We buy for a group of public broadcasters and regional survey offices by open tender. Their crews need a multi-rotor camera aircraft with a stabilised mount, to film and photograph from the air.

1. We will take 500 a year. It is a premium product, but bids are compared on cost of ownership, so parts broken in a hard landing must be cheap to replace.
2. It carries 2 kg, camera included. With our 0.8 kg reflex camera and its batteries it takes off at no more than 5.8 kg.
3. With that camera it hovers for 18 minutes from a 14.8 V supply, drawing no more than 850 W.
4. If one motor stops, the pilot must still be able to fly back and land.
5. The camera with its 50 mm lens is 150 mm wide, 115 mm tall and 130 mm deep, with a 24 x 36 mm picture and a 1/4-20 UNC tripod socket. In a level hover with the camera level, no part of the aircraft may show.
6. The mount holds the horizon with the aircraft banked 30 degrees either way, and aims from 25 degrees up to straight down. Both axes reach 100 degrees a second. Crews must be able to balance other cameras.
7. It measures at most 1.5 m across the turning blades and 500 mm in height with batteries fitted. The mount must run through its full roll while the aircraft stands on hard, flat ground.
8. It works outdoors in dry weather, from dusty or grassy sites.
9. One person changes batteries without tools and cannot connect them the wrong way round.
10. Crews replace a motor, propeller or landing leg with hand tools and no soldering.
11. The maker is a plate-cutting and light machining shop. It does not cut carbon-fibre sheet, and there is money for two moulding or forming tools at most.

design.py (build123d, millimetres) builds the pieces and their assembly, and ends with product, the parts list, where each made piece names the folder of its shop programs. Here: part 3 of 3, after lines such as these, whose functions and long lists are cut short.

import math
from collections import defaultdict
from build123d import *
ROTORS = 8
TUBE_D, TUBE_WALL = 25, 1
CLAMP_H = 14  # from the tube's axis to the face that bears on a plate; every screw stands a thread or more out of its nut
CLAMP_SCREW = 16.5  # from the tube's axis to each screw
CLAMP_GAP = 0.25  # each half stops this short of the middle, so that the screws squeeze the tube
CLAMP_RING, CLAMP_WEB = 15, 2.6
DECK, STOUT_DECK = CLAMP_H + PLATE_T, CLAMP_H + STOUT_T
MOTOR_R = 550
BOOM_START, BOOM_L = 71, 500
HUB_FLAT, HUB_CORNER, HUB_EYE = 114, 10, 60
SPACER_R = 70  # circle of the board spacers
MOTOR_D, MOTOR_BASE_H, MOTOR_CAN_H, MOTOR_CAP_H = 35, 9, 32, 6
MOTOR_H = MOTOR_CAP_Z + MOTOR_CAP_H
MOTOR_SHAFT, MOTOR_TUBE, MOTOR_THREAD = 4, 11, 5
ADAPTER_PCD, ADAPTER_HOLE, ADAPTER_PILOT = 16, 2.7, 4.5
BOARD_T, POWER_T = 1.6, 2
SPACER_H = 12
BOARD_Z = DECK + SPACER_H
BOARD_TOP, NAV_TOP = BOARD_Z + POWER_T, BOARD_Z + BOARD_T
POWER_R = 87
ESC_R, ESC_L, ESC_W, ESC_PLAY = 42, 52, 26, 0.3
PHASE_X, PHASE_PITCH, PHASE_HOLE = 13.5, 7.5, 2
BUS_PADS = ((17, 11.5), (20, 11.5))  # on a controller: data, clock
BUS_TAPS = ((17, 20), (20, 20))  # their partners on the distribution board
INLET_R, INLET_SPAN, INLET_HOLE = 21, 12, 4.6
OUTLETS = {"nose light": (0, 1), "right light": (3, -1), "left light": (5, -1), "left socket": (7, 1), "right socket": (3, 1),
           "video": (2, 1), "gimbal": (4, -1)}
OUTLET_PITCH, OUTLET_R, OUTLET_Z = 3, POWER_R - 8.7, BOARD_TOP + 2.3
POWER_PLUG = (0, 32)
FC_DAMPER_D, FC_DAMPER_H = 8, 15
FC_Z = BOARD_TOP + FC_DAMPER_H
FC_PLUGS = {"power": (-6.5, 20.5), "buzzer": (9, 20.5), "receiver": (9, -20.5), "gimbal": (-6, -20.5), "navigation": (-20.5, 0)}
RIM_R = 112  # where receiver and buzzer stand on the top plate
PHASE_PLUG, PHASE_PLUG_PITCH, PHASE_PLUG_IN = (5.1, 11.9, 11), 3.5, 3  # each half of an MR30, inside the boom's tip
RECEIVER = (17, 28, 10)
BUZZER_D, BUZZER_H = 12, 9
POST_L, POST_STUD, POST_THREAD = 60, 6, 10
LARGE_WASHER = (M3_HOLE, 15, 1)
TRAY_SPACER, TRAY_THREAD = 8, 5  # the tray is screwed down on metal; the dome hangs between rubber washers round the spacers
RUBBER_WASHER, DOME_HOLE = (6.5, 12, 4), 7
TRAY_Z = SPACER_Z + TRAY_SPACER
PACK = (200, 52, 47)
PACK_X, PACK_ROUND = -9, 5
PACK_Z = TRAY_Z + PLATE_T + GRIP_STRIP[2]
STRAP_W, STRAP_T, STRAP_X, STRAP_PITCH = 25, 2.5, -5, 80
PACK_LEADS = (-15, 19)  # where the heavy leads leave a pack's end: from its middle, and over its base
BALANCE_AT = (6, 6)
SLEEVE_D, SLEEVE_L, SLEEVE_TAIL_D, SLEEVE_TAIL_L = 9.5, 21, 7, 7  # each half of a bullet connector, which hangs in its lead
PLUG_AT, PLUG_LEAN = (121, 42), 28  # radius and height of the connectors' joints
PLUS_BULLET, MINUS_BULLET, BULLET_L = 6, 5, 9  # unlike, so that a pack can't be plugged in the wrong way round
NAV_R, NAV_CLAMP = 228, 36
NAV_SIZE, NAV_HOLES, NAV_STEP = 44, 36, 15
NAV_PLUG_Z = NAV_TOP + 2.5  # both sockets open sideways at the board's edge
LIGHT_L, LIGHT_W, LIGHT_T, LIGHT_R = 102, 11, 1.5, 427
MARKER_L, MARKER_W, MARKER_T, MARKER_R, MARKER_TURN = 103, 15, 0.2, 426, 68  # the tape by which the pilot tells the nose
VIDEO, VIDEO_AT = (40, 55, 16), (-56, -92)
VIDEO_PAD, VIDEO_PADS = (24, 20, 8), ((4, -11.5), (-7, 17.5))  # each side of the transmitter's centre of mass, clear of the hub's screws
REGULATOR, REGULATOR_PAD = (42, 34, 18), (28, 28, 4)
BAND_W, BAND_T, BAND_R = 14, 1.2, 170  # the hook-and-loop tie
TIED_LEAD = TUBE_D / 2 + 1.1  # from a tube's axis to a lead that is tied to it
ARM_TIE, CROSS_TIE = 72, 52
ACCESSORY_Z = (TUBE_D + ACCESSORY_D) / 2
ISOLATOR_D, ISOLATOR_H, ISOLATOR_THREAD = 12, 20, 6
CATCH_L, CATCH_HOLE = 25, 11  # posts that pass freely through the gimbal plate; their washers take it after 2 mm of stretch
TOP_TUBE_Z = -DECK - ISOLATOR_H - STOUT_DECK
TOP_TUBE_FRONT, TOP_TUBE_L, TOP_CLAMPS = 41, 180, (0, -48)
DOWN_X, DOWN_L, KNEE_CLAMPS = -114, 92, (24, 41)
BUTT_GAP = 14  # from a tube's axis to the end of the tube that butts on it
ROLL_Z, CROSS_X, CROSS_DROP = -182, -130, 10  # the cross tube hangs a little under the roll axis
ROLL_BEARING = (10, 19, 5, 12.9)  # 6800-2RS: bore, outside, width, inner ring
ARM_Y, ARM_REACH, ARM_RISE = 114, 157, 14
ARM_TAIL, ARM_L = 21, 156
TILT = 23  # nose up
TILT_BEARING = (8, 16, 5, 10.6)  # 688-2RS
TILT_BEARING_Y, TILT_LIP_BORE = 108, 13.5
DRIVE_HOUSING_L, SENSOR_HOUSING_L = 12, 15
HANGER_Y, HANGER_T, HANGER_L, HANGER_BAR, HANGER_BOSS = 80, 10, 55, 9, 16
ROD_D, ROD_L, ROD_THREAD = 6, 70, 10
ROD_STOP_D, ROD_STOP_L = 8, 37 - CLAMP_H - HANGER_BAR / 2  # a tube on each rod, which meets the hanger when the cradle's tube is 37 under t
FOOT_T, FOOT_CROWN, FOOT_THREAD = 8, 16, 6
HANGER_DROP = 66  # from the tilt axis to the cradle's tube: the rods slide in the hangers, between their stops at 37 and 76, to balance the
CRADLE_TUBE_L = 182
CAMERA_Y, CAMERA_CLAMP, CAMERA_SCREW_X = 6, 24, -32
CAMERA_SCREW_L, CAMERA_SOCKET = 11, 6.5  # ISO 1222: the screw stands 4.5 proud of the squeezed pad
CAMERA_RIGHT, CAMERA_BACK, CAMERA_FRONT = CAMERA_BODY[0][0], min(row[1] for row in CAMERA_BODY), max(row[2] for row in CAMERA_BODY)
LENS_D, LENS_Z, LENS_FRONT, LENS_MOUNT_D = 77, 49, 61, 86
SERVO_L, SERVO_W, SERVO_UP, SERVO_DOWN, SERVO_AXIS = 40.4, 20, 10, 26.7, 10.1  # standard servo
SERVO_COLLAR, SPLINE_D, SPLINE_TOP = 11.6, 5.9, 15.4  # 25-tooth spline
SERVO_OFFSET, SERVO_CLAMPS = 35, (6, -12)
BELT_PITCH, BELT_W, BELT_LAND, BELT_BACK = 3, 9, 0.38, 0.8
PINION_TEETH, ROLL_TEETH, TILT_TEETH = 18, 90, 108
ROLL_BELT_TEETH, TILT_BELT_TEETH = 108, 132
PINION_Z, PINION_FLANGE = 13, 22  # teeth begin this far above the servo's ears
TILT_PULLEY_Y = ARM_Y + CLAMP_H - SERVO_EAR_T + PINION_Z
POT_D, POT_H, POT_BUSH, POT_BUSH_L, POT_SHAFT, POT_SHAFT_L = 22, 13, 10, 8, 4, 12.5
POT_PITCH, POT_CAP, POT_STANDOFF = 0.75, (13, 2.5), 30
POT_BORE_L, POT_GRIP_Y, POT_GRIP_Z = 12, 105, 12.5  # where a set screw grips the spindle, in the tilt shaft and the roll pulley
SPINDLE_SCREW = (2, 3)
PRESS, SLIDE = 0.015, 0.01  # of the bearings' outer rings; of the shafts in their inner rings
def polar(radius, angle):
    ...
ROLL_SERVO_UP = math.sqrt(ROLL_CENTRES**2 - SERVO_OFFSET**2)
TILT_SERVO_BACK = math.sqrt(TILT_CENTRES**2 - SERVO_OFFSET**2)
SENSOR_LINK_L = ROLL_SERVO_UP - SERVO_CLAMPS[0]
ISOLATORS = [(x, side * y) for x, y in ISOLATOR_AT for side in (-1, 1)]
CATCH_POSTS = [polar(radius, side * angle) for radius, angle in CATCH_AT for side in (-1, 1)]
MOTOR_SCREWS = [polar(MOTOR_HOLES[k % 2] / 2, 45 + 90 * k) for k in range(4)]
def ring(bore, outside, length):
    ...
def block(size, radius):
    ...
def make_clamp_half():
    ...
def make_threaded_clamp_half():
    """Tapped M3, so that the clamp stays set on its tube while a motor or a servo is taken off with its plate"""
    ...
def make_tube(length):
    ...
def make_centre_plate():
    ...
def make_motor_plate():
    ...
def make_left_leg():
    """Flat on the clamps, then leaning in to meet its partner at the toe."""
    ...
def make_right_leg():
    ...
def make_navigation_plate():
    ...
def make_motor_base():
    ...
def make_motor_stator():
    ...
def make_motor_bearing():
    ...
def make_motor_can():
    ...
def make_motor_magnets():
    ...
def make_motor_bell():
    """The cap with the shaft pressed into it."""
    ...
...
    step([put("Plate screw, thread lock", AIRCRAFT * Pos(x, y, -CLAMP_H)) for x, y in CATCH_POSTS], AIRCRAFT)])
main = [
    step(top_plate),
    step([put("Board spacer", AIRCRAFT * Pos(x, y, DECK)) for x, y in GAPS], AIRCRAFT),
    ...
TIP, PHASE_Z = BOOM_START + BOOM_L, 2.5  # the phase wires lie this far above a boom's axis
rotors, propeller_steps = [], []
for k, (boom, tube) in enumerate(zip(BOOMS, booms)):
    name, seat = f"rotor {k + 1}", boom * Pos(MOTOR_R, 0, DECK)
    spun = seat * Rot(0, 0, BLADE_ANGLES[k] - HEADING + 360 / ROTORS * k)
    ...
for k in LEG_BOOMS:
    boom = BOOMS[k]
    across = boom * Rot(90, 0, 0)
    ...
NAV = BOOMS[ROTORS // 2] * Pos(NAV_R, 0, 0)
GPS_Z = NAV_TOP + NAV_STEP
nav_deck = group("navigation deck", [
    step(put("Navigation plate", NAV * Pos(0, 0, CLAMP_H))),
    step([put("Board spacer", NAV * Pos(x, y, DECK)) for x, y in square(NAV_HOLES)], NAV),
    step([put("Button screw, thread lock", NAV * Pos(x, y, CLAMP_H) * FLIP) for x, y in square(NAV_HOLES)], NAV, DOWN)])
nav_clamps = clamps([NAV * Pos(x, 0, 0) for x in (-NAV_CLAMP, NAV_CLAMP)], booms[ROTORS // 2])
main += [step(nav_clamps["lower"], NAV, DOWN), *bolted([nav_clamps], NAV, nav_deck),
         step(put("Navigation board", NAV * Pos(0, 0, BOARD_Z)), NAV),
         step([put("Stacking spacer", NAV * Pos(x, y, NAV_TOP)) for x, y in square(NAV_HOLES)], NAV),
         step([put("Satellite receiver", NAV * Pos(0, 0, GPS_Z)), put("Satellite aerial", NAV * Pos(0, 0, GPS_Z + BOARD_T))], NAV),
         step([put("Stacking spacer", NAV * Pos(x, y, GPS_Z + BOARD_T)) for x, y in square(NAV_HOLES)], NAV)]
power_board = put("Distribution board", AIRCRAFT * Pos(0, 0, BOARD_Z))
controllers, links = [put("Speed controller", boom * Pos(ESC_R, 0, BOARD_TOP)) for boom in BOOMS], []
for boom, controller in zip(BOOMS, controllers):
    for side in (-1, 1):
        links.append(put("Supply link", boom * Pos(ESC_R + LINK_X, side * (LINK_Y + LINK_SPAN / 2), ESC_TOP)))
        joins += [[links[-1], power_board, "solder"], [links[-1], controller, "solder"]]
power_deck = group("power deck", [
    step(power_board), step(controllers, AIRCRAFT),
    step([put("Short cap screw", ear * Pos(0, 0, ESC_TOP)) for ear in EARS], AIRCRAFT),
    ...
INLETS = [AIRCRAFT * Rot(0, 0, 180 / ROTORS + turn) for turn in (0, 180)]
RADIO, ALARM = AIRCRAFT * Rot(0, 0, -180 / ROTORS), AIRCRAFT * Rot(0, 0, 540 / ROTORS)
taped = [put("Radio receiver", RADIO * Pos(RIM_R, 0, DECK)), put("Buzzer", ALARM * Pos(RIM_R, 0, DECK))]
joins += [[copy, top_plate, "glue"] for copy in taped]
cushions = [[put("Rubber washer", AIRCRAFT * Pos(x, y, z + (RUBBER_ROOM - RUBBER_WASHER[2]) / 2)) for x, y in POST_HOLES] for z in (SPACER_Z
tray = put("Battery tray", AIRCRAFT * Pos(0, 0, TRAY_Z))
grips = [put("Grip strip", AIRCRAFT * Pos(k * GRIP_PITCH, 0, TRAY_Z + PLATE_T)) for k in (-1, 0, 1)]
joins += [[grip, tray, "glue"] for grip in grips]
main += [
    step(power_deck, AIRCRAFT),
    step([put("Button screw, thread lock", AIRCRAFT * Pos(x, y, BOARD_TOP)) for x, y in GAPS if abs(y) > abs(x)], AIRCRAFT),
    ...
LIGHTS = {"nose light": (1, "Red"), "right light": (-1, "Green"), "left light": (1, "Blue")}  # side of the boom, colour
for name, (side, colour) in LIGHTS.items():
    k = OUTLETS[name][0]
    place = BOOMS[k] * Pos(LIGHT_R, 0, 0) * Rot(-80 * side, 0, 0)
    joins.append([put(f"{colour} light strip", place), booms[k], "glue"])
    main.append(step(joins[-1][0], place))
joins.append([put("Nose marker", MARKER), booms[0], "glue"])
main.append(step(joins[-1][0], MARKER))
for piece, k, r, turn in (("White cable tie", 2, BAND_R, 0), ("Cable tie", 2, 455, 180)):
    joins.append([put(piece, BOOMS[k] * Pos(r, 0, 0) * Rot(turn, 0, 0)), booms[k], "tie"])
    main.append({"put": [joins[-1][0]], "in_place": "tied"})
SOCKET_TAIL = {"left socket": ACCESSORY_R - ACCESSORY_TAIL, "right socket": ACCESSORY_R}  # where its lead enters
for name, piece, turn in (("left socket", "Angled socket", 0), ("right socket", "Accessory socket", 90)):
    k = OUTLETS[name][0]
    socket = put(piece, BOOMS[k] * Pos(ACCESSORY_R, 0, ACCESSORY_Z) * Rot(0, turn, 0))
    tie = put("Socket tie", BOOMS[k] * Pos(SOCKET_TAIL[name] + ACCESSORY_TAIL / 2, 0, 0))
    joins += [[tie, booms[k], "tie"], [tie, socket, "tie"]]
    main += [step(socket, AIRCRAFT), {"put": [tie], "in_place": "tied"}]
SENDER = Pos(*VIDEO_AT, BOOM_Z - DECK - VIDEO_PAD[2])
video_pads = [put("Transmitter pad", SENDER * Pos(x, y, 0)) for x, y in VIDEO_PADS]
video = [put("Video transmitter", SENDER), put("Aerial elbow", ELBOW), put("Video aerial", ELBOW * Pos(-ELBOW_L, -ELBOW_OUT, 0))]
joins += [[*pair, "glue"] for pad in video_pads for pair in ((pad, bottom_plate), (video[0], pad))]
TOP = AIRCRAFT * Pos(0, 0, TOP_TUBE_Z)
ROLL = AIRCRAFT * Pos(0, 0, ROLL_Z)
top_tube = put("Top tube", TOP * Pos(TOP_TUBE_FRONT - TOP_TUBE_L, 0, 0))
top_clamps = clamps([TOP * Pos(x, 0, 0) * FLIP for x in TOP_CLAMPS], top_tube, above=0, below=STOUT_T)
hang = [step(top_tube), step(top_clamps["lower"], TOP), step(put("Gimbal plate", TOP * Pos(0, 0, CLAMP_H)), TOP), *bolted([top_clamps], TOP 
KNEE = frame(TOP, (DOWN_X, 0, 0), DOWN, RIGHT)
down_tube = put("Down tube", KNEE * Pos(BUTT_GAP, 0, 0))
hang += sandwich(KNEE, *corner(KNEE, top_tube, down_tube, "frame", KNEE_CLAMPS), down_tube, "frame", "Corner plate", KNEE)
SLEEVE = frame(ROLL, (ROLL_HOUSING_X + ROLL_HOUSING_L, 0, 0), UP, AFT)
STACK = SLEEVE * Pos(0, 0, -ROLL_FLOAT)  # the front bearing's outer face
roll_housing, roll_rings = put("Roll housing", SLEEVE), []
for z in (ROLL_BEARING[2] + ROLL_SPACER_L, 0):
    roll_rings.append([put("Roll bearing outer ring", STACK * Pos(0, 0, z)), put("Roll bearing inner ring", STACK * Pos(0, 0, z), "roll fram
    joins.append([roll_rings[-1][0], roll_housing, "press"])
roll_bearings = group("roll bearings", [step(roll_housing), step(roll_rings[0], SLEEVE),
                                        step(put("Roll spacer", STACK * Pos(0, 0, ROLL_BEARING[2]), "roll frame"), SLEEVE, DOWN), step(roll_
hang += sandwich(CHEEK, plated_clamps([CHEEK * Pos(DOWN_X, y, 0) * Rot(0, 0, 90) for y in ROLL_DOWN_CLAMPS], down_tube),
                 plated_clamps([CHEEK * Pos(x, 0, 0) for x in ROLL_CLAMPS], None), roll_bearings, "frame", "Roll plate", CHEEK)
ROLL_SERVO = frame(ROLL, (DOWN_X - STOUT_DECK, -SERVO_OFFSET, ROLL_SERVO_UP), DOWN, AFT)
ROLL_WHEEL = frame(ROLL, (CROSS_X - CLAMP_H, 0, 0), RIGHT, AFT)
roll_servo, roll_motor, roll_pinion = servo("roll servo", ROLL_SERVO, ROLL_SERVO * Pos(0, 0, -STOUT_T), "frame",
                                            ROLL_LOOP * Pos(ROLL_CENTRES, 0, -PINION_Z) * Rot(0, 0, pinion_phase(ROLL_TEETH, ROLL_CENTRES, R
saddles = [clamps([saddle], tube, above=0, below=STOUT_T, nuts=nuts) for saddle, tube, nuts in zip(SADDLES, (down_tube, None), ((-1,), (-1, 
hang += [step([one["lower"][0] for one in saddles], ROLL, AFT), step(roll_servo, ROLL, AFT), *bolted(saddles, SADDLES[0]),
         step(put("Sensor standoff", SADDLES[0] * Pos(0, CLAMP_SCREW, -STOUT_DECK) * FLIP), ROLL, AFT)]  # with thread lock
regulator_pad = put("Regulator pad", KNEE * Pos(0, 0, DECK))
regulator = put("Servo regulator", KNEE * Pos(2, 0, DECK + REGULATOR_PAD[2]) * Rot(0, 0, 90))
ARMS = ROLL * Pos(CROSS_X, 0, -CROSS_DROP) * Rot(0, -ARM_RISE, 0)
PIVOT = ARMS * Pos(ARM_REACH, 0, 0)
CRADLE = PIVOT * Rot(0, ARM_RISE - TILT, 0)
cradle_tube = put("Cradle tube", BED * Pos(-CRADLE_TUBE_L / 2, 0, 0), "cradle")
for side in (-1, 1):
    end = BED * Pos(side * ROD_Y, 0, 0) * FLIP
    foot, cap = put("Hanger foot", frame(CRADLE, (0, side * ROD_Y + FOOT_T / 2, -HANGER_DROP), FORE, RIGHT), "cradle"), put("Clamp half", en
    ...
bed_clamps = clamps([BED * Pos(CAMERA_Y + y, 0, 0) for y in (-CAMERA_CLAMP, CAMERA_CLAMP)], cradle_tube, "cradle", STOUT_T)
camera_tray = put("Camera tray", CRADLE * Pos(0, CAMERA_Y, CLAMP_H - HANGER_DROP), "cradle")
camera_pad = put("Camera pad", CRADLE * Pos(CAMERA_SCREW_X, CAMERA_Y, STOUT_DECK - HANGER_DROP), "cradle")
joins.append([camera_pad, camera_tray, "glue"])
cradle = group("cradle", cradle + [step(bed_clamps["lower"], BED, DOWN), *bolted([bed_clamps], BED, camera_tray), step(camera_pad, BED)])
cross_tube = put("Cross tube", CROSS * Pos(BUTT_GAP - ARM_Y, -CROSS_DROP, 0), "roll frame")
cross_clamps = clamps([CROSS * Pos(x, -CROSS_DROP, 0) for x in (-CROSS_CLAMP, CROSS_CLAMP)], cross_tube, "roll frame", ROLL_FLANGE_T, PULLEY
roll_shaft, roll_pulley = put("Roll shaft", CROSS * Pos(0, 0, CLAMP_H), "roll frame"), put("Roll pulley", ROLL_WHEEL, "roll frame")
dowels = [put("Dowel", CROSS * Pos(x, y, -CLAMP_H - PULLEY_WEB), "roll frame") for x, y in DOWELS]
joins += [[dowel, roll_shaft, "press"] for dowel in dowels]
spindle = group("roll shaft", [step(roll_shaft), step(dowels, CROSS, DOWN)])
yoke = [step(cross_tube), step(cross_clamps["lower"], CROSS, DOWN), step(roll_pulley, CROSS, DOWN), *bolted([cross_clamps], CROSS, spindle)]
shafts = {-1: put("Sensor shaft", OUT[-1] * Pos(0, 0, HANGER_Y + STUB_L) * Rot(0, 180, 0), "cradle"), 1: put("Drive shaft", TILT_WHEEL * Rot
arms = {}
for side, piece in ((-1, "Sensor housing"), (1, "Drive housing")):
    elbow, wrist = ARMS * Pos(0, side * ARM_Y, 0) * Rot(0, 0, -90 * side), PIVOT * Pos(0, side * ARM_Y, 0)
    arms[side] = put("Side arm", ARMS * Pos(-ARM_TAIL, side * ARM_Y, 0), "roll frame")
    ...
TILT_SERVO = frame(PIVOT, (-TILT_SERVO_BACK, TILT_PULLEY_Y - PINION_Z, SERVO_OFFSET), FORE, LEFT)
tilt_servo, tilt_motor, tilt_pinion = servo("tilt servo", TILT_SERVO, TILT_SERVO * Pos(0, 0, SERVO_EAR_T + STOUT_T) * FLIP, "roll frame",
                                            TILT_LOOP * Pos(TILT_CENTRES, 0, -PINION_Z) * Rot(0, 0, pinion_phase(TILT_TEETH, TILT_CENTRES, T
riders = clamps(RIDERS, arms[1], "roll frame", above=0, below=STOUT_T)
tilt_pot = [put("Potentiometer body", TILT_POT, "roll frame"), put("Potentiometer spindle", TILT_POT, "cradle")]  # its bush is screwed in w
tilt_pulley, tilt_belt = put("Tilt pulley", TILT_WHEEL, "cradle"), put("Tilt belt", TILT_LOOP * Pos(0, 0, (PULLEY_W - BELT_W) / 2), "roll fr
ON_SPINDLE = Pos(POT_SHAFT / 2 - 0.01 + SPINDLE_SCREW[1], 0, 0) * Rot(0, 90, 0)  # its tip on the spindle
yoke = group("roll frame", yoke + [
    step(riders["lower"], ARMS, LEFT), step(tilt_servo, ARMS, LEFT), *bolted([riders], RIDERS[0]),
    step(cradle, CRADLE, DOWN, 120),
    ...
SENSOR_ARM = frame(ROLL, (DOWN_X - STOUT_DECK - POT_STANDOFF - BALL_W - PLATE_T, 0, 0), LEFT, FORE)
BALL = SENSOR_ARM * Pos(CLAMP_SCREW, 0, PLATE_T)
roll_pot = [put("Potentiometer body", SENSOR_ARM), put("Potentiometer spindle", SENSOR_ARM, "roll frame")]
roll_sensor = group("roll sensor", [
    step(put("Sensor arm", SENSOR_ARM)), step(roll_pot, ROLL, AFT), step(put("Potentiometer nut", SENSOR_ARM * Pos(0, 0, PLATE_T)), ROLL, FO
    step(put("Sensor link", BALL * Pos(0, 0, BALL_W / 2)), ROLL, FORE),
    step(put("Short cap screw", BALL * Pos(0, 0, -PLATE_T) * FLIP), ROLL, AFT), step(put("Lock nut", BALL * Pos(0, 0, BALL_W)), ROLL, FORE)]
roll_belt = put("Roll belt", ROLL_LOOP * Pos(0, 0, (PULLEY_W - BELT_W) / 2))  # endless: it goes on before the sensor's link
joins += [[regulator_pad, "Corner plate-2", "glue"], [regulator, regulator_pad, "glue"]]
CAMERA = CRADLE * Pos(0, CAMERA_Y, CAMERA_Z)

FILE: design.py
camera = [put("Camera", CAMERA, "cradle"), put("Lens glass", frame(CAMERA, (LENS_FRONT, 0, LENS_Z), UP, FORE), "cradle")]
CATCHES = [AIRCRAFT * Pos(x, y, -DECK - CATCH_L) * FLIP for x, y in CATCH_POSTS]
main += [
    step(group("gimbal hanger", hang), AIRCRAFT, DOWN),
    step([put("Plate screw, thread lock", TOP * Pos(x, y, CLAMP_H) * FLIP) for x, y in ISOLATORS], AIRCRAFT, DOWN, 20),
    step([put("Large washer", catch) for catch in CATCHES], AIRCRAFT, DOWN, 20),
    step([put("Button screw, thread lock", catch * Pos(0, 0, LARGE_WASHER[2])) for catch in CATCHES], AIRCRAFT, DOWN, 20),
    {"put": [yoke], "path": [[42 * v for v in way(ROLL, AFT)], [0, 0, -150]]},
    step(put("Washer", STACK * FLIP, "roll frame"), ROLL, FORE, 15),
    step(put("Shaft screw, thread lock", STACK * FLIP * Pos(0, 0, 1.6), "roll frame"), ROLL, FORE, 20),
    {"put": [roll_belt], "in_place": "wound"},
    step(roll_sensor, ROLL, AFT),
    step(put("Long button screw, thread lock", BALL * Pos(0, SENSOR_LINK_L, 0) * FLIP), ROLL, AFT),
    step(put("Spindle screw, thread lock", ROLL_WHEEL * Pos(0, 0, POT_GRIP_Z) * ON_SPINDLE, "roll frame"), ROLL, RIGHT, 42),
    step(regulator_pad, KNEE), step(regulator, KNEE), step(video_pads, AIRCRAFT, DOWN, 30), step(video, AIRCRAFT, DOWN, 30),
    {"put": camera, "path": [[2 * v for v in way(CRADLE, UP)], [82 * v for v in way(CRADLE, FORE)], [250 * v for v in way(ROLL, FORE)]]},
    step(put("Camera screw", CRADLE * Pos(CAMERA_SCREW_X, CAMERA_Y, CLAMP_H - HANGER_DROP) * FLIP, "cradle"), CRADLE, DOWN)]

# Ties that hold the tilt potentiometer's and the camera's leads to the roll frame
for piece, place, tube in (("Arm tie", ARMS * Pos(ARM_TIE, -ARM_Y, 0), arms[-1]),
                           *[("Lead tie", frame(ARMS, (0, y, 0), LEFT, (1, 0, -1)), cross_tube) for y in (-CROSS_TIE, CROSS_TIE)]):
    joins.append([put(piece, place, "roll frame"), tube, "tie"])
    main.append({"put": [joins[-1][0]], "in_place": "tied"})

# Batteries, one with its leads forward and one aft; propellers last
PACKS = [AIRCRAFT * Pos(PACK_X, 0, PACK_Z) * Rot(0, 0, turn) * Pos(0, PACK[1] / 2, 0) for turn in (0, 180)]
POLES = ((-1, "red", "Battery"), (1, "black", "Black battery"))  # side, lead, connector
CONNECTORS = [[inlet * Pos(PLUG_AT[0], side * INLET_SPAN / 2, PLUG_AT[1]) * Rot(0, -PLUG_LEAN, 0) for side, _, _ in POLES] for inlet in INLETS]
packs, plugging = [], []
for pack, pair in zip(PACKS, CONNECTORS):
    packs.append([put("Battery", pack), put("Balance plug", pack * Pos(PACK[0] / 2, *BALANCE_AT))])
    for (_, _, name), connector in zip(POLES, pair):
        plug, socket = put(f"{name} plug", connector), put(f"{name} socket", connector * FLIP)
        packs[-1].append(plug)
        joins.append([socket, plug, "press"])  # plugged: the sprung bullet grips in its sleeve
        plugging.append(step(socket, connector, DOWN, 15))
straps = [put("Battery strap", AIRCRAFT * Pos(STRAP_X + side * STRAP_PITCH / 2, 0, TRAY_Z)) for side in (-1, 1)]
joins += [[strap, held, "tie"] for strap in straps for held in (tray, packs[0][0], packs[1][0])]
main += [*[step(pack, AIRCRAFT) for pack in packs], {"put": straps, "in_place": "wound"}, *plugging,
         *[step(layer, AIRCRAFT) for layer in zip(*propeller_steps)]]
order += main


# ---------------------------------------------------------------- cables
# 14.8 V, 184 A peak, 60 A hovering: two packs, each by 10 AWG leads and two 120 A bullet connectors to the distribution board. The
#   connectors are the hard disconnect; the pilot stops the motors by radio, and the flight controller does so when the signal is lost.
#   This rail has no fuse or cut-off, which would drop the aircraft: the flight controller reads it and sounds the buzzer.
#   Each controller takes it by two copper links and its commands by two I2C jumpers, reads its current on a shunt and holds it
#   to 21 A. It drives its motor by three 18 AWG silicone wires inside the boom, which have 60 mm of slack, so that their keyed
#   plug draws out of the tip and a motor comes off alone. It senses the rotor from the windings; there is no encoder or brake.
# 14.8 V, eight branches on that board, each with a fuse and a keyed plug of its own, so that no fault in one reaches another:
#   flight controller (0.6 A, fuse 2 A), three light strips and the video transmitter (0.2 A at most, 1 A each),
#   servo regulator (4.5 A, 6.3 A) and two accessory sockets (5 A, 7 A each).
# 5 V, 1 A from the flight controller: radio receiver, buzzer, navigation board. 3.3 V from that: satellite receiver.
# 6 V, 10 A from the regulator: both servos (5 A stalled), whose pulses come from the flight controller by way of the
#   regulator. Each servo reads the potentiometer on its axis by a three-core lead.
# The camera has its own cell; its video lead runs to the transmitter.

BEND = 3.7  # bend radius, in diameters
PHASE_D, BUS_D, BATTERY_D, SIGNAL_D, VIDEO_D, SOCKET_D, SUPPLY_D = 2.3, 0.9, 5.5, 2, 1.6, 4, 1.8
CORE_D, CORE_PITCH = 1.3, 2.5
UNDER_BOARD, OVER_CONTROLLER, UNDER_DOME, UNDER_HUB = DECK + 4.5, FC_Z + 26, 43.5, -24.5  # heights at which the leads run
UNDER_PLATE, BATTERY_RUN, LIGHT_RUN = 8, -8, -4.5  # the same between the centre plates
PACK_BENDS, PACK_DROOP = (17, 23), 40  # how far each pack's leads run before they bend to the dome, and how steeply
DROP_R = 101  # where leads from the outlets go down through the plates' windows
SLACK = [(450 - 25 * k, 10 * (-1)**k) for k in range(12)]  # waves of the phase wires along a boom


def at(place, *points):
    return [Vector(spot(place, point)) for point in points]


def lead(d, colour, *runs):
    """Each run is a list of corners, straight between them and rounded at each; between the runs the cable hangs free."""
    through = []
    for body, corners in (run if isinstance(run, tuple) else ("frame", run) for run in runs):
        ways = [(b - a).normalized() for a, b in zip(corners, corners[1:])]
        points = [(corners[0], ways[0])]
        for corner, before, after in zip(corners[1:], ways, ways[1:]):
            half, middle = math.radians(before.get_angle(after)) / 2, (before + after).normalized()
            back = max(BEND * d * math.tan(half), d)
            crown = [(corner + (after - before).normalized() * back * math.tan(half / 2), middle)] if half > math.pi / 8 else []
            points += [(corner - before * back, before), *crown, (corner + after * back, after)]
        points.append((corners[-1], ways[-1]))
        through += [[body, [round(v, 2) for v in point], [round(v, 3) for v in heading]] for point, heading in points]
    cables.append({"d": d, "finish": f"{colour} rubber", "through": through})


def ribbon(colours, across, corners, *further):
    """Single cores side by side, spaced along that direction of the aircraft."""
    for k, colour in enumerate(colours):
        shift = Vector(way(AIRCRAFT, across)) * (k - (len(colours) - 1) / 2) * CORE_PITCH
        lead(CORE_D, colour, *[(body, [corner + shift for corner in run]) for body, run in (("frame", corners), *further)])


for boom in BOOMS:
    pad = ESC_R + PHASE_X
    for k in (-1, 0, 1):
        y, pin, spread = k * (PHASE_D + 0.2), k * PHASE_PLUG_PITCH, k * PHASE_PITCH
        lead(PHASE_D, "black", at(boom, (MOTOR_R + MOTOR_D / 2 - 2, y, UNDER_BOARD), (TIP + 9, pin, UNDER_BOARD), (TIP + 9, pin, PHASE_Z), (TIP - PHASE_PLUG_IN, pin, PHASE_Z)))
        lead(PHASE_D, "black", at(boom, (TIP - PHASE_PLUG_IN - 2 * PHASE_PLUG[2], pin, PHASE_Z), (TIP - 50, pin, PHASE_Z), *[(x, pin, z) for x, z in SLACK],
                                  (HUB_FLAT + 36, pin, PHASE_Z), (HUB_FLAT, spread, PHASE_Z), (pad, spread, PHASE_Z), (pad, spread, BOARD_TOP)))
    for (x, y), (_, tap), colour in zip(BUS_PADS, BUS_TAPS, ("green", "yellow")):
        lead(BUS_D, colour, at(boom, *[(ESC_R + x, v, BOARD_TOP + z) for v, z in ((y, BOARD_T), (y, 8), (tap, 8), (tap, 0))]))

for pack, inlet, pair, out in zip(PACKS, INLETS, CONNECTORS, PACK_BENDS):
    for (side, colour, _), connector in zip(POLES, pair):
        pad, paired, (y, z) = side * INLET_SPAN / 2, side * (BATTERY_D / 2 + 0.25), PACK_LEADS
        bend = PLUG_AT[0] + (PLUG_AT[1] - BATTERY_RUN) * math.tan(math.radians(PLUG_LEAN))
        lead(BATTERY_D, colour, at(pack * Pos(PACK[0] / 2, y + paired, z) * Rot(0, PACK_DROOP, 0), (0, 0, 0), (out, 0, 0))
             + at(connector, (0, 0, SLEEVE_L + 15), (0, 0, SLEEVE_L)))
        lead(BATTERY_D, colour, at(connector, (0, 0, -SLEEVE_L))
             + at(inlet, (bend, pad, BATTERY_RUN), (SPACER_R + 12, paired, BATTERY_RUN), (INLET_R, paired, BATTERY_RUN), (INLET_R, pad, BOARD_Z)))


def from_controller(plug):
    return at(AIRCRAFT, (*FC_PLUGS[plug], FC_Z + BOARD_T), (*FC_PLUGS[plug], OVER_CONTROLLER))


def sector(name):
    """The place of an outlet: x outward between two booms."""
    return AIRCRAFT * Rot(0, 0, outlet_angle(name))


def from_outlet(name, z, y=0):
    return at(sector(name), (POWER_R, y, OUTLET_Z), (DROP_R, y, OUTLET_Z), (DROP_R, y, z))


REGULATOR_X, REGULATOR_Y = DOWN_X + REGULATOR[0] / 2, -DECK - REGULATOR_PAD[2] - REGULATOR[2] / 2

REGULATOR_TOP, REGULATOR_FOOT = (TOP_TUBE_Z - 2 + side * REGULATOR[1] / 2 for side in (1, -1))
lead(SIGNAL_D, "grey", at(AIRCRAFT, (*POWER_PLUG, BOARD_TOP), (*POWER_PLUG, BOARD_TOP + 22), (6, 38, OVER_CONTROLLER)) + from_controller("power")[::-1])
lead(SIGNAL_D, "orange", from_controller("receiver") + at(RADIO, (90, -9, UNDER_DOME), (RIM_R - 4, -9, UNDER_DOME), (RIM_R - 4, -9, DECK + RECEIVER[2])))
ribbon(("red", "black"), FORE, from_controller("buzzer") + at(ALARM, (95, 10, UNDER_DOME), (95, 10, UNDER_BOARD), (RIM_R - BUZZER_D / 2 + 0.7, 2.5, UNDER_BOARD)))
ribbon(("orange", "black", "green", "blue"), LEFT, from_controller("navigation") + at(BOOMS[ROTORS // 2], (RIM_R, 0, UNDER_DOME))
       + at(NAV, (-2 * NAV_CLAMP, 0, NAV_PLUG_Z), (-NAV_SIZE / 2, 0, NAV_PLUG_Z)))
lead(SIGNAL_D, "grey", at(NAV, *[(0, NAV_SIZE / 2 + out, z) for out, z in ((0, NAV_PLUG_Z - 1), (11, NAV_PLUG_Z - 1), (11, GPS_Z + 2.5), (0, GPS_Z + 2.5))]))
lead(SIGNAL_D, "pink", from_controller("gimbal") + at(sector("right socket"), (95, 10, OVER_CONTROLLER - 12), (95, 10, TOP_TUBE_Z))
     + at(AIRCRAFT, (REGULATOR_X + 14, REGULATOR_Y, TOP_TUBE_Z), (REGULATOR_X, REGULATOR_Y, TOP_TUBE_Z)))

for name, (side, _) in LIGHTS.items():
    (k, hand), end, under = OUTLETS[name], LIGHT_R + LIGHT_L / 2, -CLAMP_RING - CORE_D
    for core, colour in ((1, "red"), (-1, "black")):
        pin, v, (y, z) = core * OUTLET_PITCH / 2, -core * 0.7, polar(TUBE_D / 2 + 0.75, 90 - 80 * side + 8 * core)
        beside = 7 * hand + v
        lead(CORE_D, colour, from_outlet(name, UNDER_PLATE, pin) + at(sector(name), (66, pin, UNDER_PLATE))
             + at(BOOMS[k], (50 + 2 * hand * v, beside, LIGHT_RUN), (TIP - 50, beside, LIGHT_RUN), (TIP - 20, v, LIGHT_RUN), (TIP + 6, v, LIGHT_RUN), (TIP + 6, v, under),
                  (end + 45, v, under), (end + 27, 11.5 * side + v, -11.5), (end + 9, 1.16 * y, z), (end, y, z)))
for name, tail in SOCKET_TAIL.items():
    lead(SOCKET_D, "red", at(sector(name), (POWER_R, 0, OUTLET_Z), (RIM_R, 0, OUTLET_Z)) + at(BOOMS[OUTLETS[name][0]], (tail - 22, 0, ACCESSORY_Z), (tail, 0, ACCESSORY_Z)))
lead(SIGNAL_D, "red", from_outlet("video", UNDER_PLATE) + at(sector("video"), (14, 0, UNDER_PLATE), (14, 0, UNDER_HUB)) + at(AIRCRAFT, (-5, -38, UNDER_HUB))
     + at(SENDER, (6, VIDEO[1] / 2 + 25, -4), (6, VIDEO[1] / 2, -4)))
for core, colour in ((1, "red"), (-1, "black")):
    pin = core * OUTLET_PITCH / 2
    lead(SUPPLY_D, colour, from_outlet("gimbal", UNDER_HUB + 2 + pin, pin)
         + at(AIRCRAFT, (DOWN_X + 8, REGULATOR_Y - pin, UNDER_HUB + 2 + pin), (DOWN_X + 8, REGULATOR_Y - pin, REGULATOR_TOP)))

SERVO_END, SERVO_CORES = SERVO_AXIS - SERVO_L, ("brown", "red", "orange")
ribbon(SERVO_CORES, LEFT, at(AIRCRAFT, (DOWN_X + 7, REGULATOR_Y, REGULATOR_FOOT), (DOWN_X + 7, REGULATOR_Y, ROLL_Z + ROLL_SERVO_UP - SERVO_END)))
lead(SIGNAL_D, "grey", at(SENSOR_ARM, (0, POT_D / 2, -POT_H / 2), (0, 26, -POT_H / 2), (-52, ROLL_SERVO_UP - 15, 8))
     + at(ROLL, (DOWN_X + 2, -54, ROLL_SERVO_UP + 10), (DOWN_X + 2, -SERVO_OFFSET - SERVO_W / 2, ROLL_SERVO_UP + 10)))
TILT_SERVO_X, TILT_SERVO_Y = ARM_REACH - TILT_SERVO_BACK + SERVO_END, TILT_PULLEY_Y - PINION_Z - SERVO_DOWN + 4
ribbon(SERVO_CORES, (0, -0.6, 0.8), at(TOP, (REGULATOR_X - REGULATOR[0], REGULATOR_Y, -10), (-152, REGULATOR_Y, -10), (-152, 30, -24), (DOWN_X - 15, 30, -24)),
       ("roll frame", at(ARMS, (33, 42, -2), (24, 50, -2), (24, 70, 8), (26, TILT_SERVO_Y, SERVO_OFFSET + 3), (TILT_SERVO_X, TILT_SERVO_Y, SERVO_OFFSET + 3))))
POT_Y, ASLANT = -TILT_BEARING_Y - SENSOR_HOUSING_L - POT_H + 3, polar(TIED_LEAD, -45)
lead(SIGNAL_D, "grey", ("roll frame", at(PIVOT, (0, POT_Y, -POT_D / 2), (0, POT_Y, -24), (-55, -ARM_Y, -22))
                        + at(ARMS, (ARM_TIE + 14, -ARM_Y, -TIED_LEAD), (ARM_TIE - 22, -ARM_Y, -TIED_LEAD), (28, -90, -14), (27, -76, -12),
                             (ASLANT[0], -CROSS_TIE - 9, ASLANT[1]), (ASLANT[0], 9 - CROSS_TIE, ASLANT[1]), (22, -22, -36), (22, 22, -36),
                             (ASLANT[0], CROSS_TIE - 9, ASLANT[1]), (ASLANT[0], CROSS_TIE + 9, ASLANT[1]), (30, 70, -6),
                             (28, TILT_SERVO_Y, SERVO_OFFSET - 3), (TILT_SERVO_X, TILT_SERVO_Y, SERVO_OFFSET - 3))))
lead(VIDEO_D, "black", ("cradle", at(CAMERA, (-33, CAMERA_RIGHT, 60), (-33, -HANGER_Y - HANGER_T, 60), (-33, -HANGER_Y - HANGER_T, 88), (-33, -102, 88))),
     ("roll frame", at(PIVOT, (-4, -ARM_Y - 10, 29), (-4, -ARM_Y - 10, 21), (-45, -ARM_Y, 21))
      + at(ARMS, (ARM_TIE + 20, -ARM_Y, TIED_LEAD), (ARM_TIE - 27, -ARM_Y, TIED_LEAD), (28, -90, 16), (26, -52, 6), (35, -42, 4))),
     at(TOP, (-78, -40, -26), (-60, -52, -8)) + at(SENDER, (-6, VIDEO[1] / 2 + 22, -10), (-6, VIDEO[1] / 2, -10)))

if __name__ == "__main__":
    def copies(piece, shape):
        return [place * shape for place in places[piece]]

    light_strip = make_boom_strip(LIGHT_L, LIGHT_W, LIGHT_T)
    assembly = Compound(children=[
        *copies("Centre plate", make_centre_plate()),  # Centre plate
        *copies("Boom", make_tube(BOOM_L)),  # Boom
        *copies("Clamp half", make_clamp_half()),  # Clamp half
        *copies("Threaded clamp half", make_threaded_clamp_half()),  # Threaded clamp half
        *copies("Motor plate", make_motor_plate()),  # Motor plate
        *copies("Left leg", make_left_leg()),  # Left leg
        *copies("Right leg", make_right_leg()),  # Right leg
        *copies("Motor base", make_motor_base()),  # Motor base
        *copies("Motor stator", make_motor_stator()),  # Motor stator
        *copies("Motor bearing", make_motor_bearing()),  # Motor bearing
        *copies("Motor bell", make_motor_bell()),  # Motor bell
        *copies("Motor can", make_motor_can()),  # Motor can
        *copies("Motor magnets", make_motor_magnets()),  # Motor magnets
        *copies("Motor plug", make_motor_plug()),  # Motor plug
        *copies("Motor socket", make_motor_socket()),  # Motor socket
        *copies("Propeller adapter", make_propeller_adapter()),  # Propeller adapter
        *copies("Clockwise propeller", make_clockwise_propeller()),  # Clockwise propeller
        *copies("Anticlockwise propeller", make_anticlockwise_propeller()),  # Anticlockwise propeller
        *copies("Distribution board", make_distribution_board()),  # Distribution board
        *copies("Speed controller", make_speed_controller()),  # Speed controller
        *copies("Supply link", make_supply_link()),  # Supply link
        *copies("Flight controller", make_flight_controller()),  # Flight controller
        *copies("Controller damper", make_rubber_mount(FC_DAMPER_D, FC_DAMPER_H)),  # Controller damper
        *copies("Navigation plate", make_navigation_plate()),  # Navigation plate
        *copies("Navigation board", make_navigation_board()),  # Navigation board
        *copies("Satellite receiver", make_satellite_receiver()),  # Satellite receiver
        *copies("Satellite aerial", make_satellite_aerial()),  # Satellite aerial
        *copies("Radio receiver", make_radio_receiver()),  # Radio receiver
        *copies("Buzzer", make_buzzer()),  # Buzzer
        *copies("Tray post", make_standoff(POST_L, POST_STUD, POST_THREAD)),  # Tray post
        *copies("Dome", make_dome()),  # Dome
        *copies("Rubber washer", ring(*RUBBER_WASHER)),  # Rubber washer
        *copies("Battery tray", make_battery_tray()),  # Battery tray
        *copies("Grip strip", make_grip_strip()),  # Grip strip
        *copies("Battery", make_battery()),  # Battery
        *copies("Balance plug", make_balance_plug()),  # Balance plug
        *copies("Battery strap", make_battery_strap()),  # Battery strap
        *copies("Battery socket", make_battery_socket(PLUS_BULLET)),  # Battery socket
        *copies("Battery plug", make_battery_plug(PLUS_BULLET)),  # Battery plug
        *copies("Black battery socket", make_battery_socket(MINUS_BULLET)),  # Black battery socket
        *copies("Black battery plug", make_battery_plug(MINUS_BULLET)),  # Black battery plug
        *copies("Red light strip", light_strip),  # Red light strip
        *copies("Green light strip", light_strip),  # Green light strip
        *copies("Blue light strip", light_strip),  # Blue light strip
        *copies("Nose marker", make_boom_strip(MARKER_L, MARKER_W, MARKER_T)),  # Nose marker
        *copies("Cable tie", make_cable_tie()),  # Cable tie
        *copies("White cable tie", make_white_cable_tie()),  # White cable tie
        *copies("Lead tie", make_lead_tie(1)),  # Lead tie
        *copies("Arm tie", make_lead_tie(2)),  # Arm tie
        *copies("Socket tie", make_lead_tie(1, ACCESSORY_Z)),  # Socket tie
        *copies("Accessory socket", make_accessory_socket()),  # Accessory socket
        *copies("Angled socket", make_angled_socket()),  # Angled socket
        *copies("Video transmitter", make_video_transmitter()),  # Video transmitter
        *copies("Aerial elbow", make_aerial_elbow()),  # Aerial elbow
        *copies("Video aerial", make_video_aerial()),  # Video aerial
        *copies("Transmitter pad", block(VIDEO_PAD, 1)),  # Transmitter pad
        *copies("Servo regulator", make_servo_regulator()),  # Servo regulator
        *copies("Regulator pad", block(REGULATOR_PAD, 3)),  # Regulator pad
        *copies("Gimbal isolator", make_rubber_mount(ISOLATOR_D, ISOLATOR_H, ISOLATOR_THREAD)),  # Gimbal isolator
        *copies("Catch post", make_standoff(CATCH_L)),  # Catch post
        *copies("Gimbal plate", make_gimbal_plate()),  # Gimbal plate
        *copies("Top tube", make_tube(TOP_TUBE_L)),  # Top tube
        *copies("Down tube", make_tube(DOWN_L)),  # Down tube
        *copies("Cross tube", make_tube(2 * (ARM_Y - BUTT_GAP))),  # Cross tube
        *copies("Side arm", make_tube(ARM_L)),  # Side arm
        *copies("Cradle tube", make_tube(CRADLE_TUBE_L)),  # Cradle tube
        *copies("Corner plate", make_corner_plate()),  # Corner plate
        *copies("Corner strip", make_corner_strip()),  # Corner strip
        *copies("Roll plate", make_roll_plate()),  # Roll plate
        *copies("Pivot plate", make_pivot_plate()),  # Pivot plate
        *copies("Servo plate", make_servo_plate()),  # Servo plate
        *copies("Sensor arm", make_sensor_arm()),  # Sensor arm
        *copies("Sensor link", make_sensor_link()),  # Sensor link
        *copies("Roll housing", make_roll_housing()),  # Roll housing
        *copies("Drive housing", make_drive_housing()),  # Drive housing
        *copies("Sensor housing", make_sensor_housing()),  # Sensor housing
        *copies("Roll shaft", make_roll_shaft()),  # Roll shaft
        *copies("Drive shaft", make_drive_shaft()),  # Drive shaft
        *copies("Sensor shaft", make_sensor_shaft()),  # Sensor shaft
        *copies("Roll spacer", make_roll_spacer()),  # Roll spacer
        *copies("Tilt spacer", make_tilt_spacer()),  # Tilt spacer
        *copies("Roll bearing inner ring", make_inner_ring(ROLL_BEARING)),  # Roll bearing inner ring
        *copies("Roll bearing outer ring", make_outer_ring(ROLL_BEARING)),  # Roll bearing outer ring
        *copies("Tilt bearing inner ring", make_inner_ring(TILT_BEARING)),  # Tilt bearing inner ring
        *copies("Tilt bearing outer ring", make_outer_ring(TILT_BEARING)),  # Tilt bearing outer ring
        *copies("Roll pulley", make_roll_pulley()),  # Roll pulley
        *copies("Tilt pulley", make_tilt_pulley()),  # Tilt pulley
        *copies("Roll belt", make_roll_belt()),  # Roll belt
        *copies("Tilt belt", make_tilt_belt()),  # Tilt belt
        *copies("Servo case", make_servo_case()),  # Servo case
        *copies("Servo output", make_servo_output()),  # Servo output
        *copies("Servo pulley", make_servo_pulley()),  # Servo pulley
        *copies("Potentiometer body", make_potentiometer_body()),  # Potentiometer body
        *copies("Potentiometer spindle", make_potentiometer_spindle()),  # Potentiometer spindle
        *copies("Potentiometer nut", make_nut(POT_BUSH, 13, 2, 2)),  # Potentiometer nut
        *copies("Hanger", make_hanger()),  # Hanger
        *copies("Hanger foot", make_hanger_foot()),  # Hanger foot
        *copies("Hanger rod", make_hanger_rod()),  # Hanger rod
        *copies("Rod stop", ring(ROD_D - 2 * SLIDE, ROD_STOP_D, ROD_STOP_L)),  # Rod stop
        *copies("Hanger strip", make_hanger_strip()),  # Hanger strip
        *copies("Camera tray", make_camera_tray()),  # Camera tray
        *copies("Camera pad", make_camera_pad()),  # Camera pad
        *copies("Camera", make_camera()),  # Camera
        *copies("Lens glass", make_lens_glass()),  # Lens glass
        *copies("Camera screw", make_button_screw(6.35, CAMERA_SCREW_L)),  # Camera screw
        *copies("Clamp screw", make_button_screw(3, 35)),  # Clamp screw
        *copies("Long clamp screw", make_cap_screw(3, 40)),  # Long clamp screw
        *copies("Short cap screw", make_cap_screw(3, 12)),  # Short cap screw
        *copies("Hanger screw, thread lock", make_button_screw(3, 35)),  # Hanger screw, thread lock
        *copies("Pulley screw, thread lock", make_cap_screw(3, 8)),  # Pulley screw, thread lock
        *copies("Adapter screw, thread lock", make_cap_screw(2.5, 6)),  # Adapter screw, thread lock
        *copies("Button screw, thread lock", make_button_screw(3, 6)),  # Button screw, thread lock
        *copies("Plate screw, thread lock", make_button_screw(3, 8)),  # Plate screw, thread lock
        *copies("Tray screw, nylon patch", make_button_screw(3, 6)),  # Tray screw, nylon patch
        *copies("Shaft screw, thread lock", make_button_screw(6, 12)),  # Shaft screw, thread lock
        *copies("Long button screw, thread lock", make_button_screw(3, 10)),  # Long button screw, thread lock
        *copies("Spring pin", make_spring_pin()),  # Spring pin
        *copies("Dowel", make_dowel()),  # Dowel
        *copies("Spindle screw, thread lock", make_set_screw(*SPINDLE_SCREW)),  # Spindle screw, thread lock
        *copies("Lock nut", make_nut(3, 5.5, 2.4, 4)),  # Lock nut
        *copies("Clamp nut, thread lock", make_nut(3, 5.5, 2.4, 2.4)),  # Clamp nut, thread lock
        *copies("Propeller nut", make_nut(6, 10, 5.2, 7)),  # Propeller nut
        *copies("Washer", ring(6.4, 12, 1.6)),  # Washer
        *copies("Large washer", ring(*LARGE_WASHER)),  # Large washer
        *copies("Board spacer", make_standoff(SPACER_H)),  # Board spacer
        *copies("Stacking spacer", make_standoff(NAV_STEP, POST_STUD)),  # Stacking spacer
        *copies("Sensor standoff", make_standoff(POT_STANDOFF)),  # Sensor standoff
        *copies("Tray spacer", make_standoff(TRAY_SPACER, POST_STUD, TRAY_THREAD)),  # Tray spacer
    ])

    def made(piece, material, finish, **more):
        return {piece: {"folder": piece.lower().replace(" ", "_"), "material": material, "finish": finish, **more}}

    def bought(piece, sold_as, material, finish, grams, **more):
        return {piece: {"bought": sold_as, "material": material, "finish": finish, "grams": grams, **more}}

    def thread(d, pitch, start, end, male=False):
        return {"male": male, "d": d, "pitch": pitch, "from": list(start), "to": list(end)}

    def both_ends(length, deep):
        return [thread(3, 0.5, (0, 0, 0), (0, 0, deep)), thread(3, 0.5, (0, 0, length), (0, 0, length - deep))]

    CARBON, BLACK, ALLOY, HARD_ALLOY = "#232427 plastic", "black anodised", "aluminium 6061-T6", "aluminium 7075-T6"
    MOTOR = "brushless outrunner motor 2822, 600 KV, 14.8 V, 21 A, 310 W"
    SERVO = "digital hobby servo standard 55 g, metal gears, turns on and on, for an outside potentiometer, with a settable torque limit, 6 V, 1 N m, 0.08 s for 60 degrees"
    POT = "precision potentiometer 22 mm, 5k linear, M10 bush"
    BATTERY = "lithium polymer battery 4S 14.8 V 10.4 Ah 10C, with balance lead and sleeved 120 A bullet connectors"
    PHASE_PLUGS = "MR30 connector pair, three poles, keyed, 30 A"
    SATELLITE = "GPS receiver module with patch aerial, 3.3 V 0.2 W"
    TRANSMITTER = "video transmitter 5.8 GHz with whip aerial, 7 to 20 V 3 W"
    REFLEX = "digital reflex camera with 50 mm lens"
    pieces = {}

    for entry in (
        *[made(piece, "phenolic laminate", CARBON) for piece in (
            "Centre plate", "Motor plate", "Navigation plate", "Battery tray", "Gimbal plate", "Corner plate", "Corner strip", "Roll plate", "Pivot plate",
            "Sensor arm", "Hanger strip", "Camera tray")],
        made("Clamp half", "PA6-GF30", "black plastic"),
        made("Threaded clamp half", "PA6-GF30", "black plastic", threads=[thread(3, 0.5, (0, y, CLAMP_GAP), (0, y, CLAMP_H)) for y in (-CLAMP_SCREW, CLAMP_SCREW)]),
        *[made(piece, HARD_ALLOY, BLACK) for piece in ("Left leg", "Right leg", "Propeller adapter")],
        *[made(piece, ALLOY, BLACK) for piece in ("Servo plate", "Roll pulley", "Tilt pulley", "Hanger", "Roll housing", "Drive housing", "Sensor housing")],
        made("Hanger foot", ALLOY, BLACK, threads=[
            thread(3, 0.5, (x, CLAMP_H, FOOT_T / 2), (x, CLAMP_H - FOOT_THREAD, FOOT_T / 2)) for x in (-CLAMP_SCREW, CLAMP_SCREW)]),
        made("Roll spacer", ALLOY, "aluminium"), made("Tilt spacer", ALLOY, "aluminium"),
        *[made(piece, HARD_ALLOY, "aluminium") for piece in ("Roll shaft", "Drive shaft", "Sensor shaft")],
        made("Dome", "PETG", "clear"), made("Supply link", "copper", "copper"),
        made("Grip strip", "rubber EPDM", "black rubber"), made("Camera pad", "rubber EPDM", "black rubber"),
        made("Distribution board", "FR4", "black plastic"),
        *[made(piece, "FR4", "red plastic") for piece in ("Speed controller", "Flight controller", "Navigation board")],
        *[bought(piece, f"roll-wrapped carbon fibre tube 25 x 23, cut to {length}", "carbon fibre", CARBON, round(0.117 * length)) for piece, length in (
            ("Boom", BOOM_L), ("Top tube", TOP_TUBE_L), ("Down tube", DOWN_L), ("Cross tube", 2 * (ARM_Y - BUTT_GAP)), ("Side arm", ARM_L), ("Cradle tube", CRADLE_TUBE_L))],
        bought("Motor base", MOTOR, "aluminium", "aluminium", 13, threads=[thread(3, 0.5, (x, y, 0), (x, y, MOTOR_THREAD)) for x, y in MOTOR_SCREWS]),
        bought("Motor stator", MOTOR, "copper on silicon steel", "copper", 48),
        bought("Motor bearing", MOTOR, "bearing steel", "steel", 1),
        bought("Motor bell", MOTOR, "aluminium", "aluminium", 14, threads=[
            thread(2.5, 0.45, (*polar(ADAPTER_PCD / 2, 90 * k), MOTOR_H), (*polar(ADAPTER_PCD / 2, 90 * k), MOTOR_H - MOTOR_THREAD)) for k in range(4)]),
        bought("Motor can", MOTOR, "steel", "#33362f paint", 20),
        bought("Motor magnets", MOTOR, "neodymium", "nickel", 18),
        bought("Clockwise propeller", "carbon fibre propeller 15 x 7.5 in, clockwise", "carbon fibre", "#55585c plastic", 27),
        bought("Anticlockwise propeller", "carbon fibre propeller 15 x 7.5 in, anticlockwise", "carbon fibre", "#55585c plastic", 27),
        bought("Battery", BATTERY, "lithium polymer cells in shrink sleeve", "#35359a plastic", 800),
        bought("Balance plug", BATTERY, "PA6", "white plastic", 1),
        bought("Battery strap", "hook-and-loop strap 25 x 400", "fabric", "black fabric", 7, flexible=True),
        bought("Battery plug", BATTERY, "PA6", "red plastic", 5), bought("Black battery plug", BATTERY, "PA6", "black plastic", 5),
        *[bought(piece, f"sleeved bullet connector {bullet} mm, sprung, shrouded, one pole, 120 A", "PA6", finish, 5)
          for piece, bullet, finish in (("Battery socket", PLUS_BULLET, "red plastic"), ("Black battery socket", MINUS_BULLET, "black plastic"))],
        bought("Motor socket", PHASE_PLUGS, "PA6", "black plastic", 1.3), bought("Motor plug", PHASE_PLUGS, "PA6", "black plastic", 1.3),
        bought("Satellite receiver", SATELLITE, "FR4", "black plastic", 7), bought("Satellite aerial", SATELLITE, "ceramic", "#e8d9d2 plastic", 14),
        bought("Radio receiver", "radio receiver 2.4 GHz with telemetry, 5 V 0.4 W", "ABS", "black plastic", 8),
        bought("Buzzer", "magnetic buzzer 12 mm, 5 V 30 mA", "PBT", "black plastic", 2),
        *[bought(f"{colour} light strip", f"{colour.lower()} LED strip in clear sleeve, self-adhesive, 14.8 V 1 W", "PVC", finish, 3)
          for colour, finish in (("Red", "white plastic"), ("Green", "white plastic"), ("Blue", "white plastic"))],
        *[bought(piece, "cable tie 4.8 x 200, nylon, black", "PA6", "black plastic", 0.6, flexible=True) for piece in ("Cable tie", "Lead tie", "Arm tie", "Socket tie")],
        bought("White cable tie", f"hook-and-loop cable tie {BAND_W} x 200, white", "fabric", "white fabric", 1.5, flexible=True),
        bought("Nose marker", f"self-adhesive marking tape, white, cut to {MARKER_L}", "PVC", "white plastic", 0.4, flexible=True),
        bought("Accessory socket", "in-line DC socket 5.5 x 2.1, 5 A", "PVC", "#4a2a22 plastic", 4),
        bought("Angled socket", "in-line DC socket 5.5 x 2.1, right-angled, 5 A", "PVC", "#4a2a22 plastic", 5),
        bought("Video transmitter", TRANSMITTER, "aluminium", "#e9dcc0 paint", 32), bought("Video aerial", TRANSMITTER, "ABS", "grey plastic", 6),
        bought("Aerial elbow", TRANSMITTER, "brass", "brass", 3),
        bought("Transmitter pad", "double-sided foam pad 24 x 20 x 8", "foam", "black foam", 0.4),
        bought("Regulator pad", "double-sided foam pad 28 x 28 x 4", "foam", "black foam", 0.3),
        bought("Servo regulator", "step-down servo regulator 14.8 V to 6 V, 10 A", "ABS", "black plastic", 28),
        bought("Gimbal isolator", "vibration mount 12 x 20, M3 both ends, rated 40 N in tension", "rubber NR", "black rubber", 4, threads=both_ends(ISOLATOR_H, ISOLATOR_THREAD)),
        bought("Controller damper", "vibration mount 8 x 15, M3 both ends", "rubber NR", "black rubber", 1.5, threads=both_ends(FC_DAMPER_H, 5)),
        bought("Servo case", SERVO, "PA6-GF30", "#2e3033 plastic", 54),
        bought("Servo output", SERVO, "brass", "brass", 1, threads=[thread(3, 0.5, (0, 0, SPLINE_TOP), (0, 0, SPLINE_TOP - 5))]),
        bought("Servo pulley", f"timing pulley HTD 3M, {PINION_TEETH} teeth, 9 mm belt, 25-tooth servo spline", "aluminium", BLACK, 6),
        bought("Roll belt", f"timing belt HTD 3M, 3 mm pitch, 9 wide, endless, {ROLL_BELT_TEETH * BELT_PITCH} long", "rubber", "black rubber", 7, flexible=True),
        bought("Tilt belt", f"timing belt HTD 3M, 3 mm pitch, 9 wide, endless, {TILT_BELT_TEETH * BELT_PITCH} long", "rubber", "black rubber", 9, flexible=True),
        bought("Potentiometer body", POT, "PBT", "#1e90d8 plastic", 12, threads=[thread(POT_BUSH, POT_PITCH, (0, 0, 0), (0, 0, POT_BUSH_L), True)]),
        bought("Potentiometer spindle", POT, "stainless steel", "stainless steel", 2),
        bought("Potentiometer nut", "panel nut M10 x 0.75, 13 across flats", "brass", "nickel", 1, threads=[thread(POT_BUSH, POT_PITCH, (0, 0, 0), (0, 0, 2))]),
        bought("Camera", REFLEX, "magnesium and plastics", "black plastic", 780, threads=[thread(6.35, 1.27, (CAMERA_SCREW_X, 0, 0), (CAMERA_SCREW_X, 0, CAMERA_SOCKET))]),
        bought("Lens glass", REFLEX, "glass", "#7f9a9a glass", 20),
        bought("Camera screw", f"camera screw 1/4-20 UNC x {CAMERA_SCREW_L}, button head", "stainless steel", "stainless steel", 4, threads=[thread(6.35, 1.27, (0, 0, 0), (0, 0, -CAMERA_SCREW_L), True)]),
        *[bought(piece, f"hexagon standoff M3 x {length}, female-female, aluminium", "aluminium", BLACK, round(0.055 * length, 1), threads=both_ends(length, deep))
          for piece, length, deep in (("Board spacer", SPACER_H, 6), ("Sensor standoff", POT_STANDOFF, 8), ("Catch post", CATCH_L, 8))],
        *[bought(piece, f"hexagon standoff M3 x {length} + {POST_STUD}, male-female, aluminium", "aluminium", BLACK, round(0.068 * length, 1),
                 threads=[thread(3, 0.5, (0, 0, 0), (0, 0, -POST_STUD), True), thread(3, 0.5, (0, 0, length), (0, 0, length - deep))])
          for piece, length, deep in (("Tray post", POST_L, POST_THREAD), ("Tray spacer", TRAY_SPACER, TRAY_THREAD), ("Stacking spacer", NAV_STEP, 6))],
        bought("Hanger rod", f"round standoff M3 x {ROD_L}, female-female, outside {ROD_D}, aluminium", "aluminium", BLACK, 5, threads=both_ends(ROD_L, ROD_THREAD)),
        bought("Rod stop", f"polyurethane tube {ROD_STOP_D} x 5.5, cut to {ROD_STOP_L}", "polyurethane", "black plastic", 0.5),
        bought("Rubber washer", "rubber washer 6.5 x 12 x 4", "rubber EPDM", "black rubber", 0.4),
        bought("Large washer", "large or penny washer M3, 15 x 1, stainless", "stainless steel", "stainless steel", 1.3),
        bought("Spring pin", "slotted spring pin ISO 8752 3 x 16, heavy duty, 6.32 kN", "spring steel", "oiled spring steel", 0.528, flexible=True),
        bought("Sensor link", "turnbuckle link M3 with two nylon ball ends, 3 mm bore", "steel and nylon", "steel", 4),
    ):
        pieces.update(entry)
    for piece, standard in {
        "Clamp screw": "ISO7380 M3x35", "Long clamp screw": "ISO4762 M3x40", "Short cap screw": "ISO4762 M3x12", "Hanger screw, thread lock": "ISO7380 M3x35",
        "Pulley screw, thread lock": "ISO4762 M3x8", "Adapter screw, thread lock": "ISO4762 M2.5x6", "Button screw, thread lock": "ISO7380 M3x6",
        "Long button screw, thread lock": "ISO7380 M3x10", "Tray screw, nylon patch": "ISO7380 M3x6", "Shaft screw, thread lock": "ISO7380 M6x12",
        "Plate screw, thread lock": "ISO7380 M3x8", "Spindle screw, thread lock": "ISO4026 M2x3", "Clamp nut, thread lock": "ISO4032 M3",
        "Lock nut": "ISO10511 M3", "Propeller nut": "ISO7040 M6", "Washer": "ISO7089 M6", "Dowel": "ISO2338 3x35",
    }.items():
        pieces[piece] = {"bought": standard, "finish": "blackened steel" if piece.startswith(("Propeller", "Adapter", "Spindle")) else "stainless steel"}
    for joint, size, masses in (("Roll", 6800, (1.8, 3.7)), ("Tilt", 688, (1.2, 2.6))):
        for part, grams in zip(("inner", "outer"), masses):
            pieces.update(bought(f"{joint} bearing {part} ring", f"ball bearing {size}-2RS, sealed and greased", "bearing steel", "steel", grams))

    def flight(turns, roll, tilt, seconds):
        return {"move": {**{rotor["name"]: 360 * turns for rotor in rotors}, "roll": roll, "tilt": tilt}, "seconds": seconds, "steady": True}

    product = {
        "name": "Octocopter camera drone",
        "yearly": 500,
        "pieces": pieces,
        "bodies": dict(bodies),
        "joins": joins,
        "joints": [
            *[{"name": r["name"], "type": "hinge", "on": "frame", "moves": r["name"], "at": r["at"], "axis": r["axis"]} for r in rotors],
            {"name": "roll", "type": "hinge", "on": "frame", "moves": "roll frame", "at": spot(SLEEVE), "axis": way(ROLL, FORE), "range": [-35, 35]},
            {"name": "tilt", "type": "hinge", "on": "roll frame", "moves": "cradle", "at": spot(PIVOT), "axis": way(PIVOT, RIGHT), "range": [-90 - TILT, 30 - TILT]},
            {"name": "roll servo", "type": "hinge", "on": "frame", "moves": "roll servo", "at": spot(ROLL_SERVO), "axis": way(ROLL, FORE)},
            {"name": "tilt servo", "type": "hinge", "on": "roll frame", "moves": "tilt servo", "at": spot(TILT_SERVO), "axis": way(PIVOT, RIGHT)}],
        "couples": [
            {"follows": "roll servo", "drive": "roll", "between": [roll_pinion, roll_pulley], "belt": roll_belt},
            {"follows": "tilt servo", "drive": "tilt", "between": [tilt_pinion, tilt_pulley], "belt": tilt_belt}],
        "drives": [
            *[{"joint": r["name"], "by": r["by"], "rated": 0.25, "peak": 0.33, "speed": 33600} for r in rotors],
            # What the gimbal's servos can give; the torque limit in each is set to 1.5 N m at its axis
            {"joint": "roll", "by": roll_motor, "rated": 2, "peak": 4, "speed": 150},
            {"joint": "tilt", "by": tilt_motor, "rated": 2.6, "peak": 4.5, "speed": 125}],
        # The rated payload includes the camera, which is 0.8 kg of it
        "tools": [{"on": camera_tray, "at": spot(CRADLE, (-10, CAMERA_Y, STOUT_DECK - HANGER_DROP)), "payload_kg": 2}],
        "carries": [{"on": [camera_tray], "newtons": 20}],
        "balances": True,
        "cables": cables,
        "order": order,
        "show": [flight(2, 0, -TILT, 1.2), flight(4, 20, -45, 1.2), flight(6, -20, -45, 1.2), flight(8, 0, -60 - TILT, 1.2), flight(10, 0, 0, 1.2)],
        # Take-off mass with two packs, gimbal and camera; hovering power; one rotor's full thrust, and the packs at 3 g
        "spec": {"grams": 5800, "volts": 14.8, "watts": 850, "run_hours": 0.3,
                 "loads": [{"on": "Motor plate-1", "newtons": 20, "way": list(UP)}, {"on": tray, "newtons": 48, "way": list(DOWN)}]},
    }
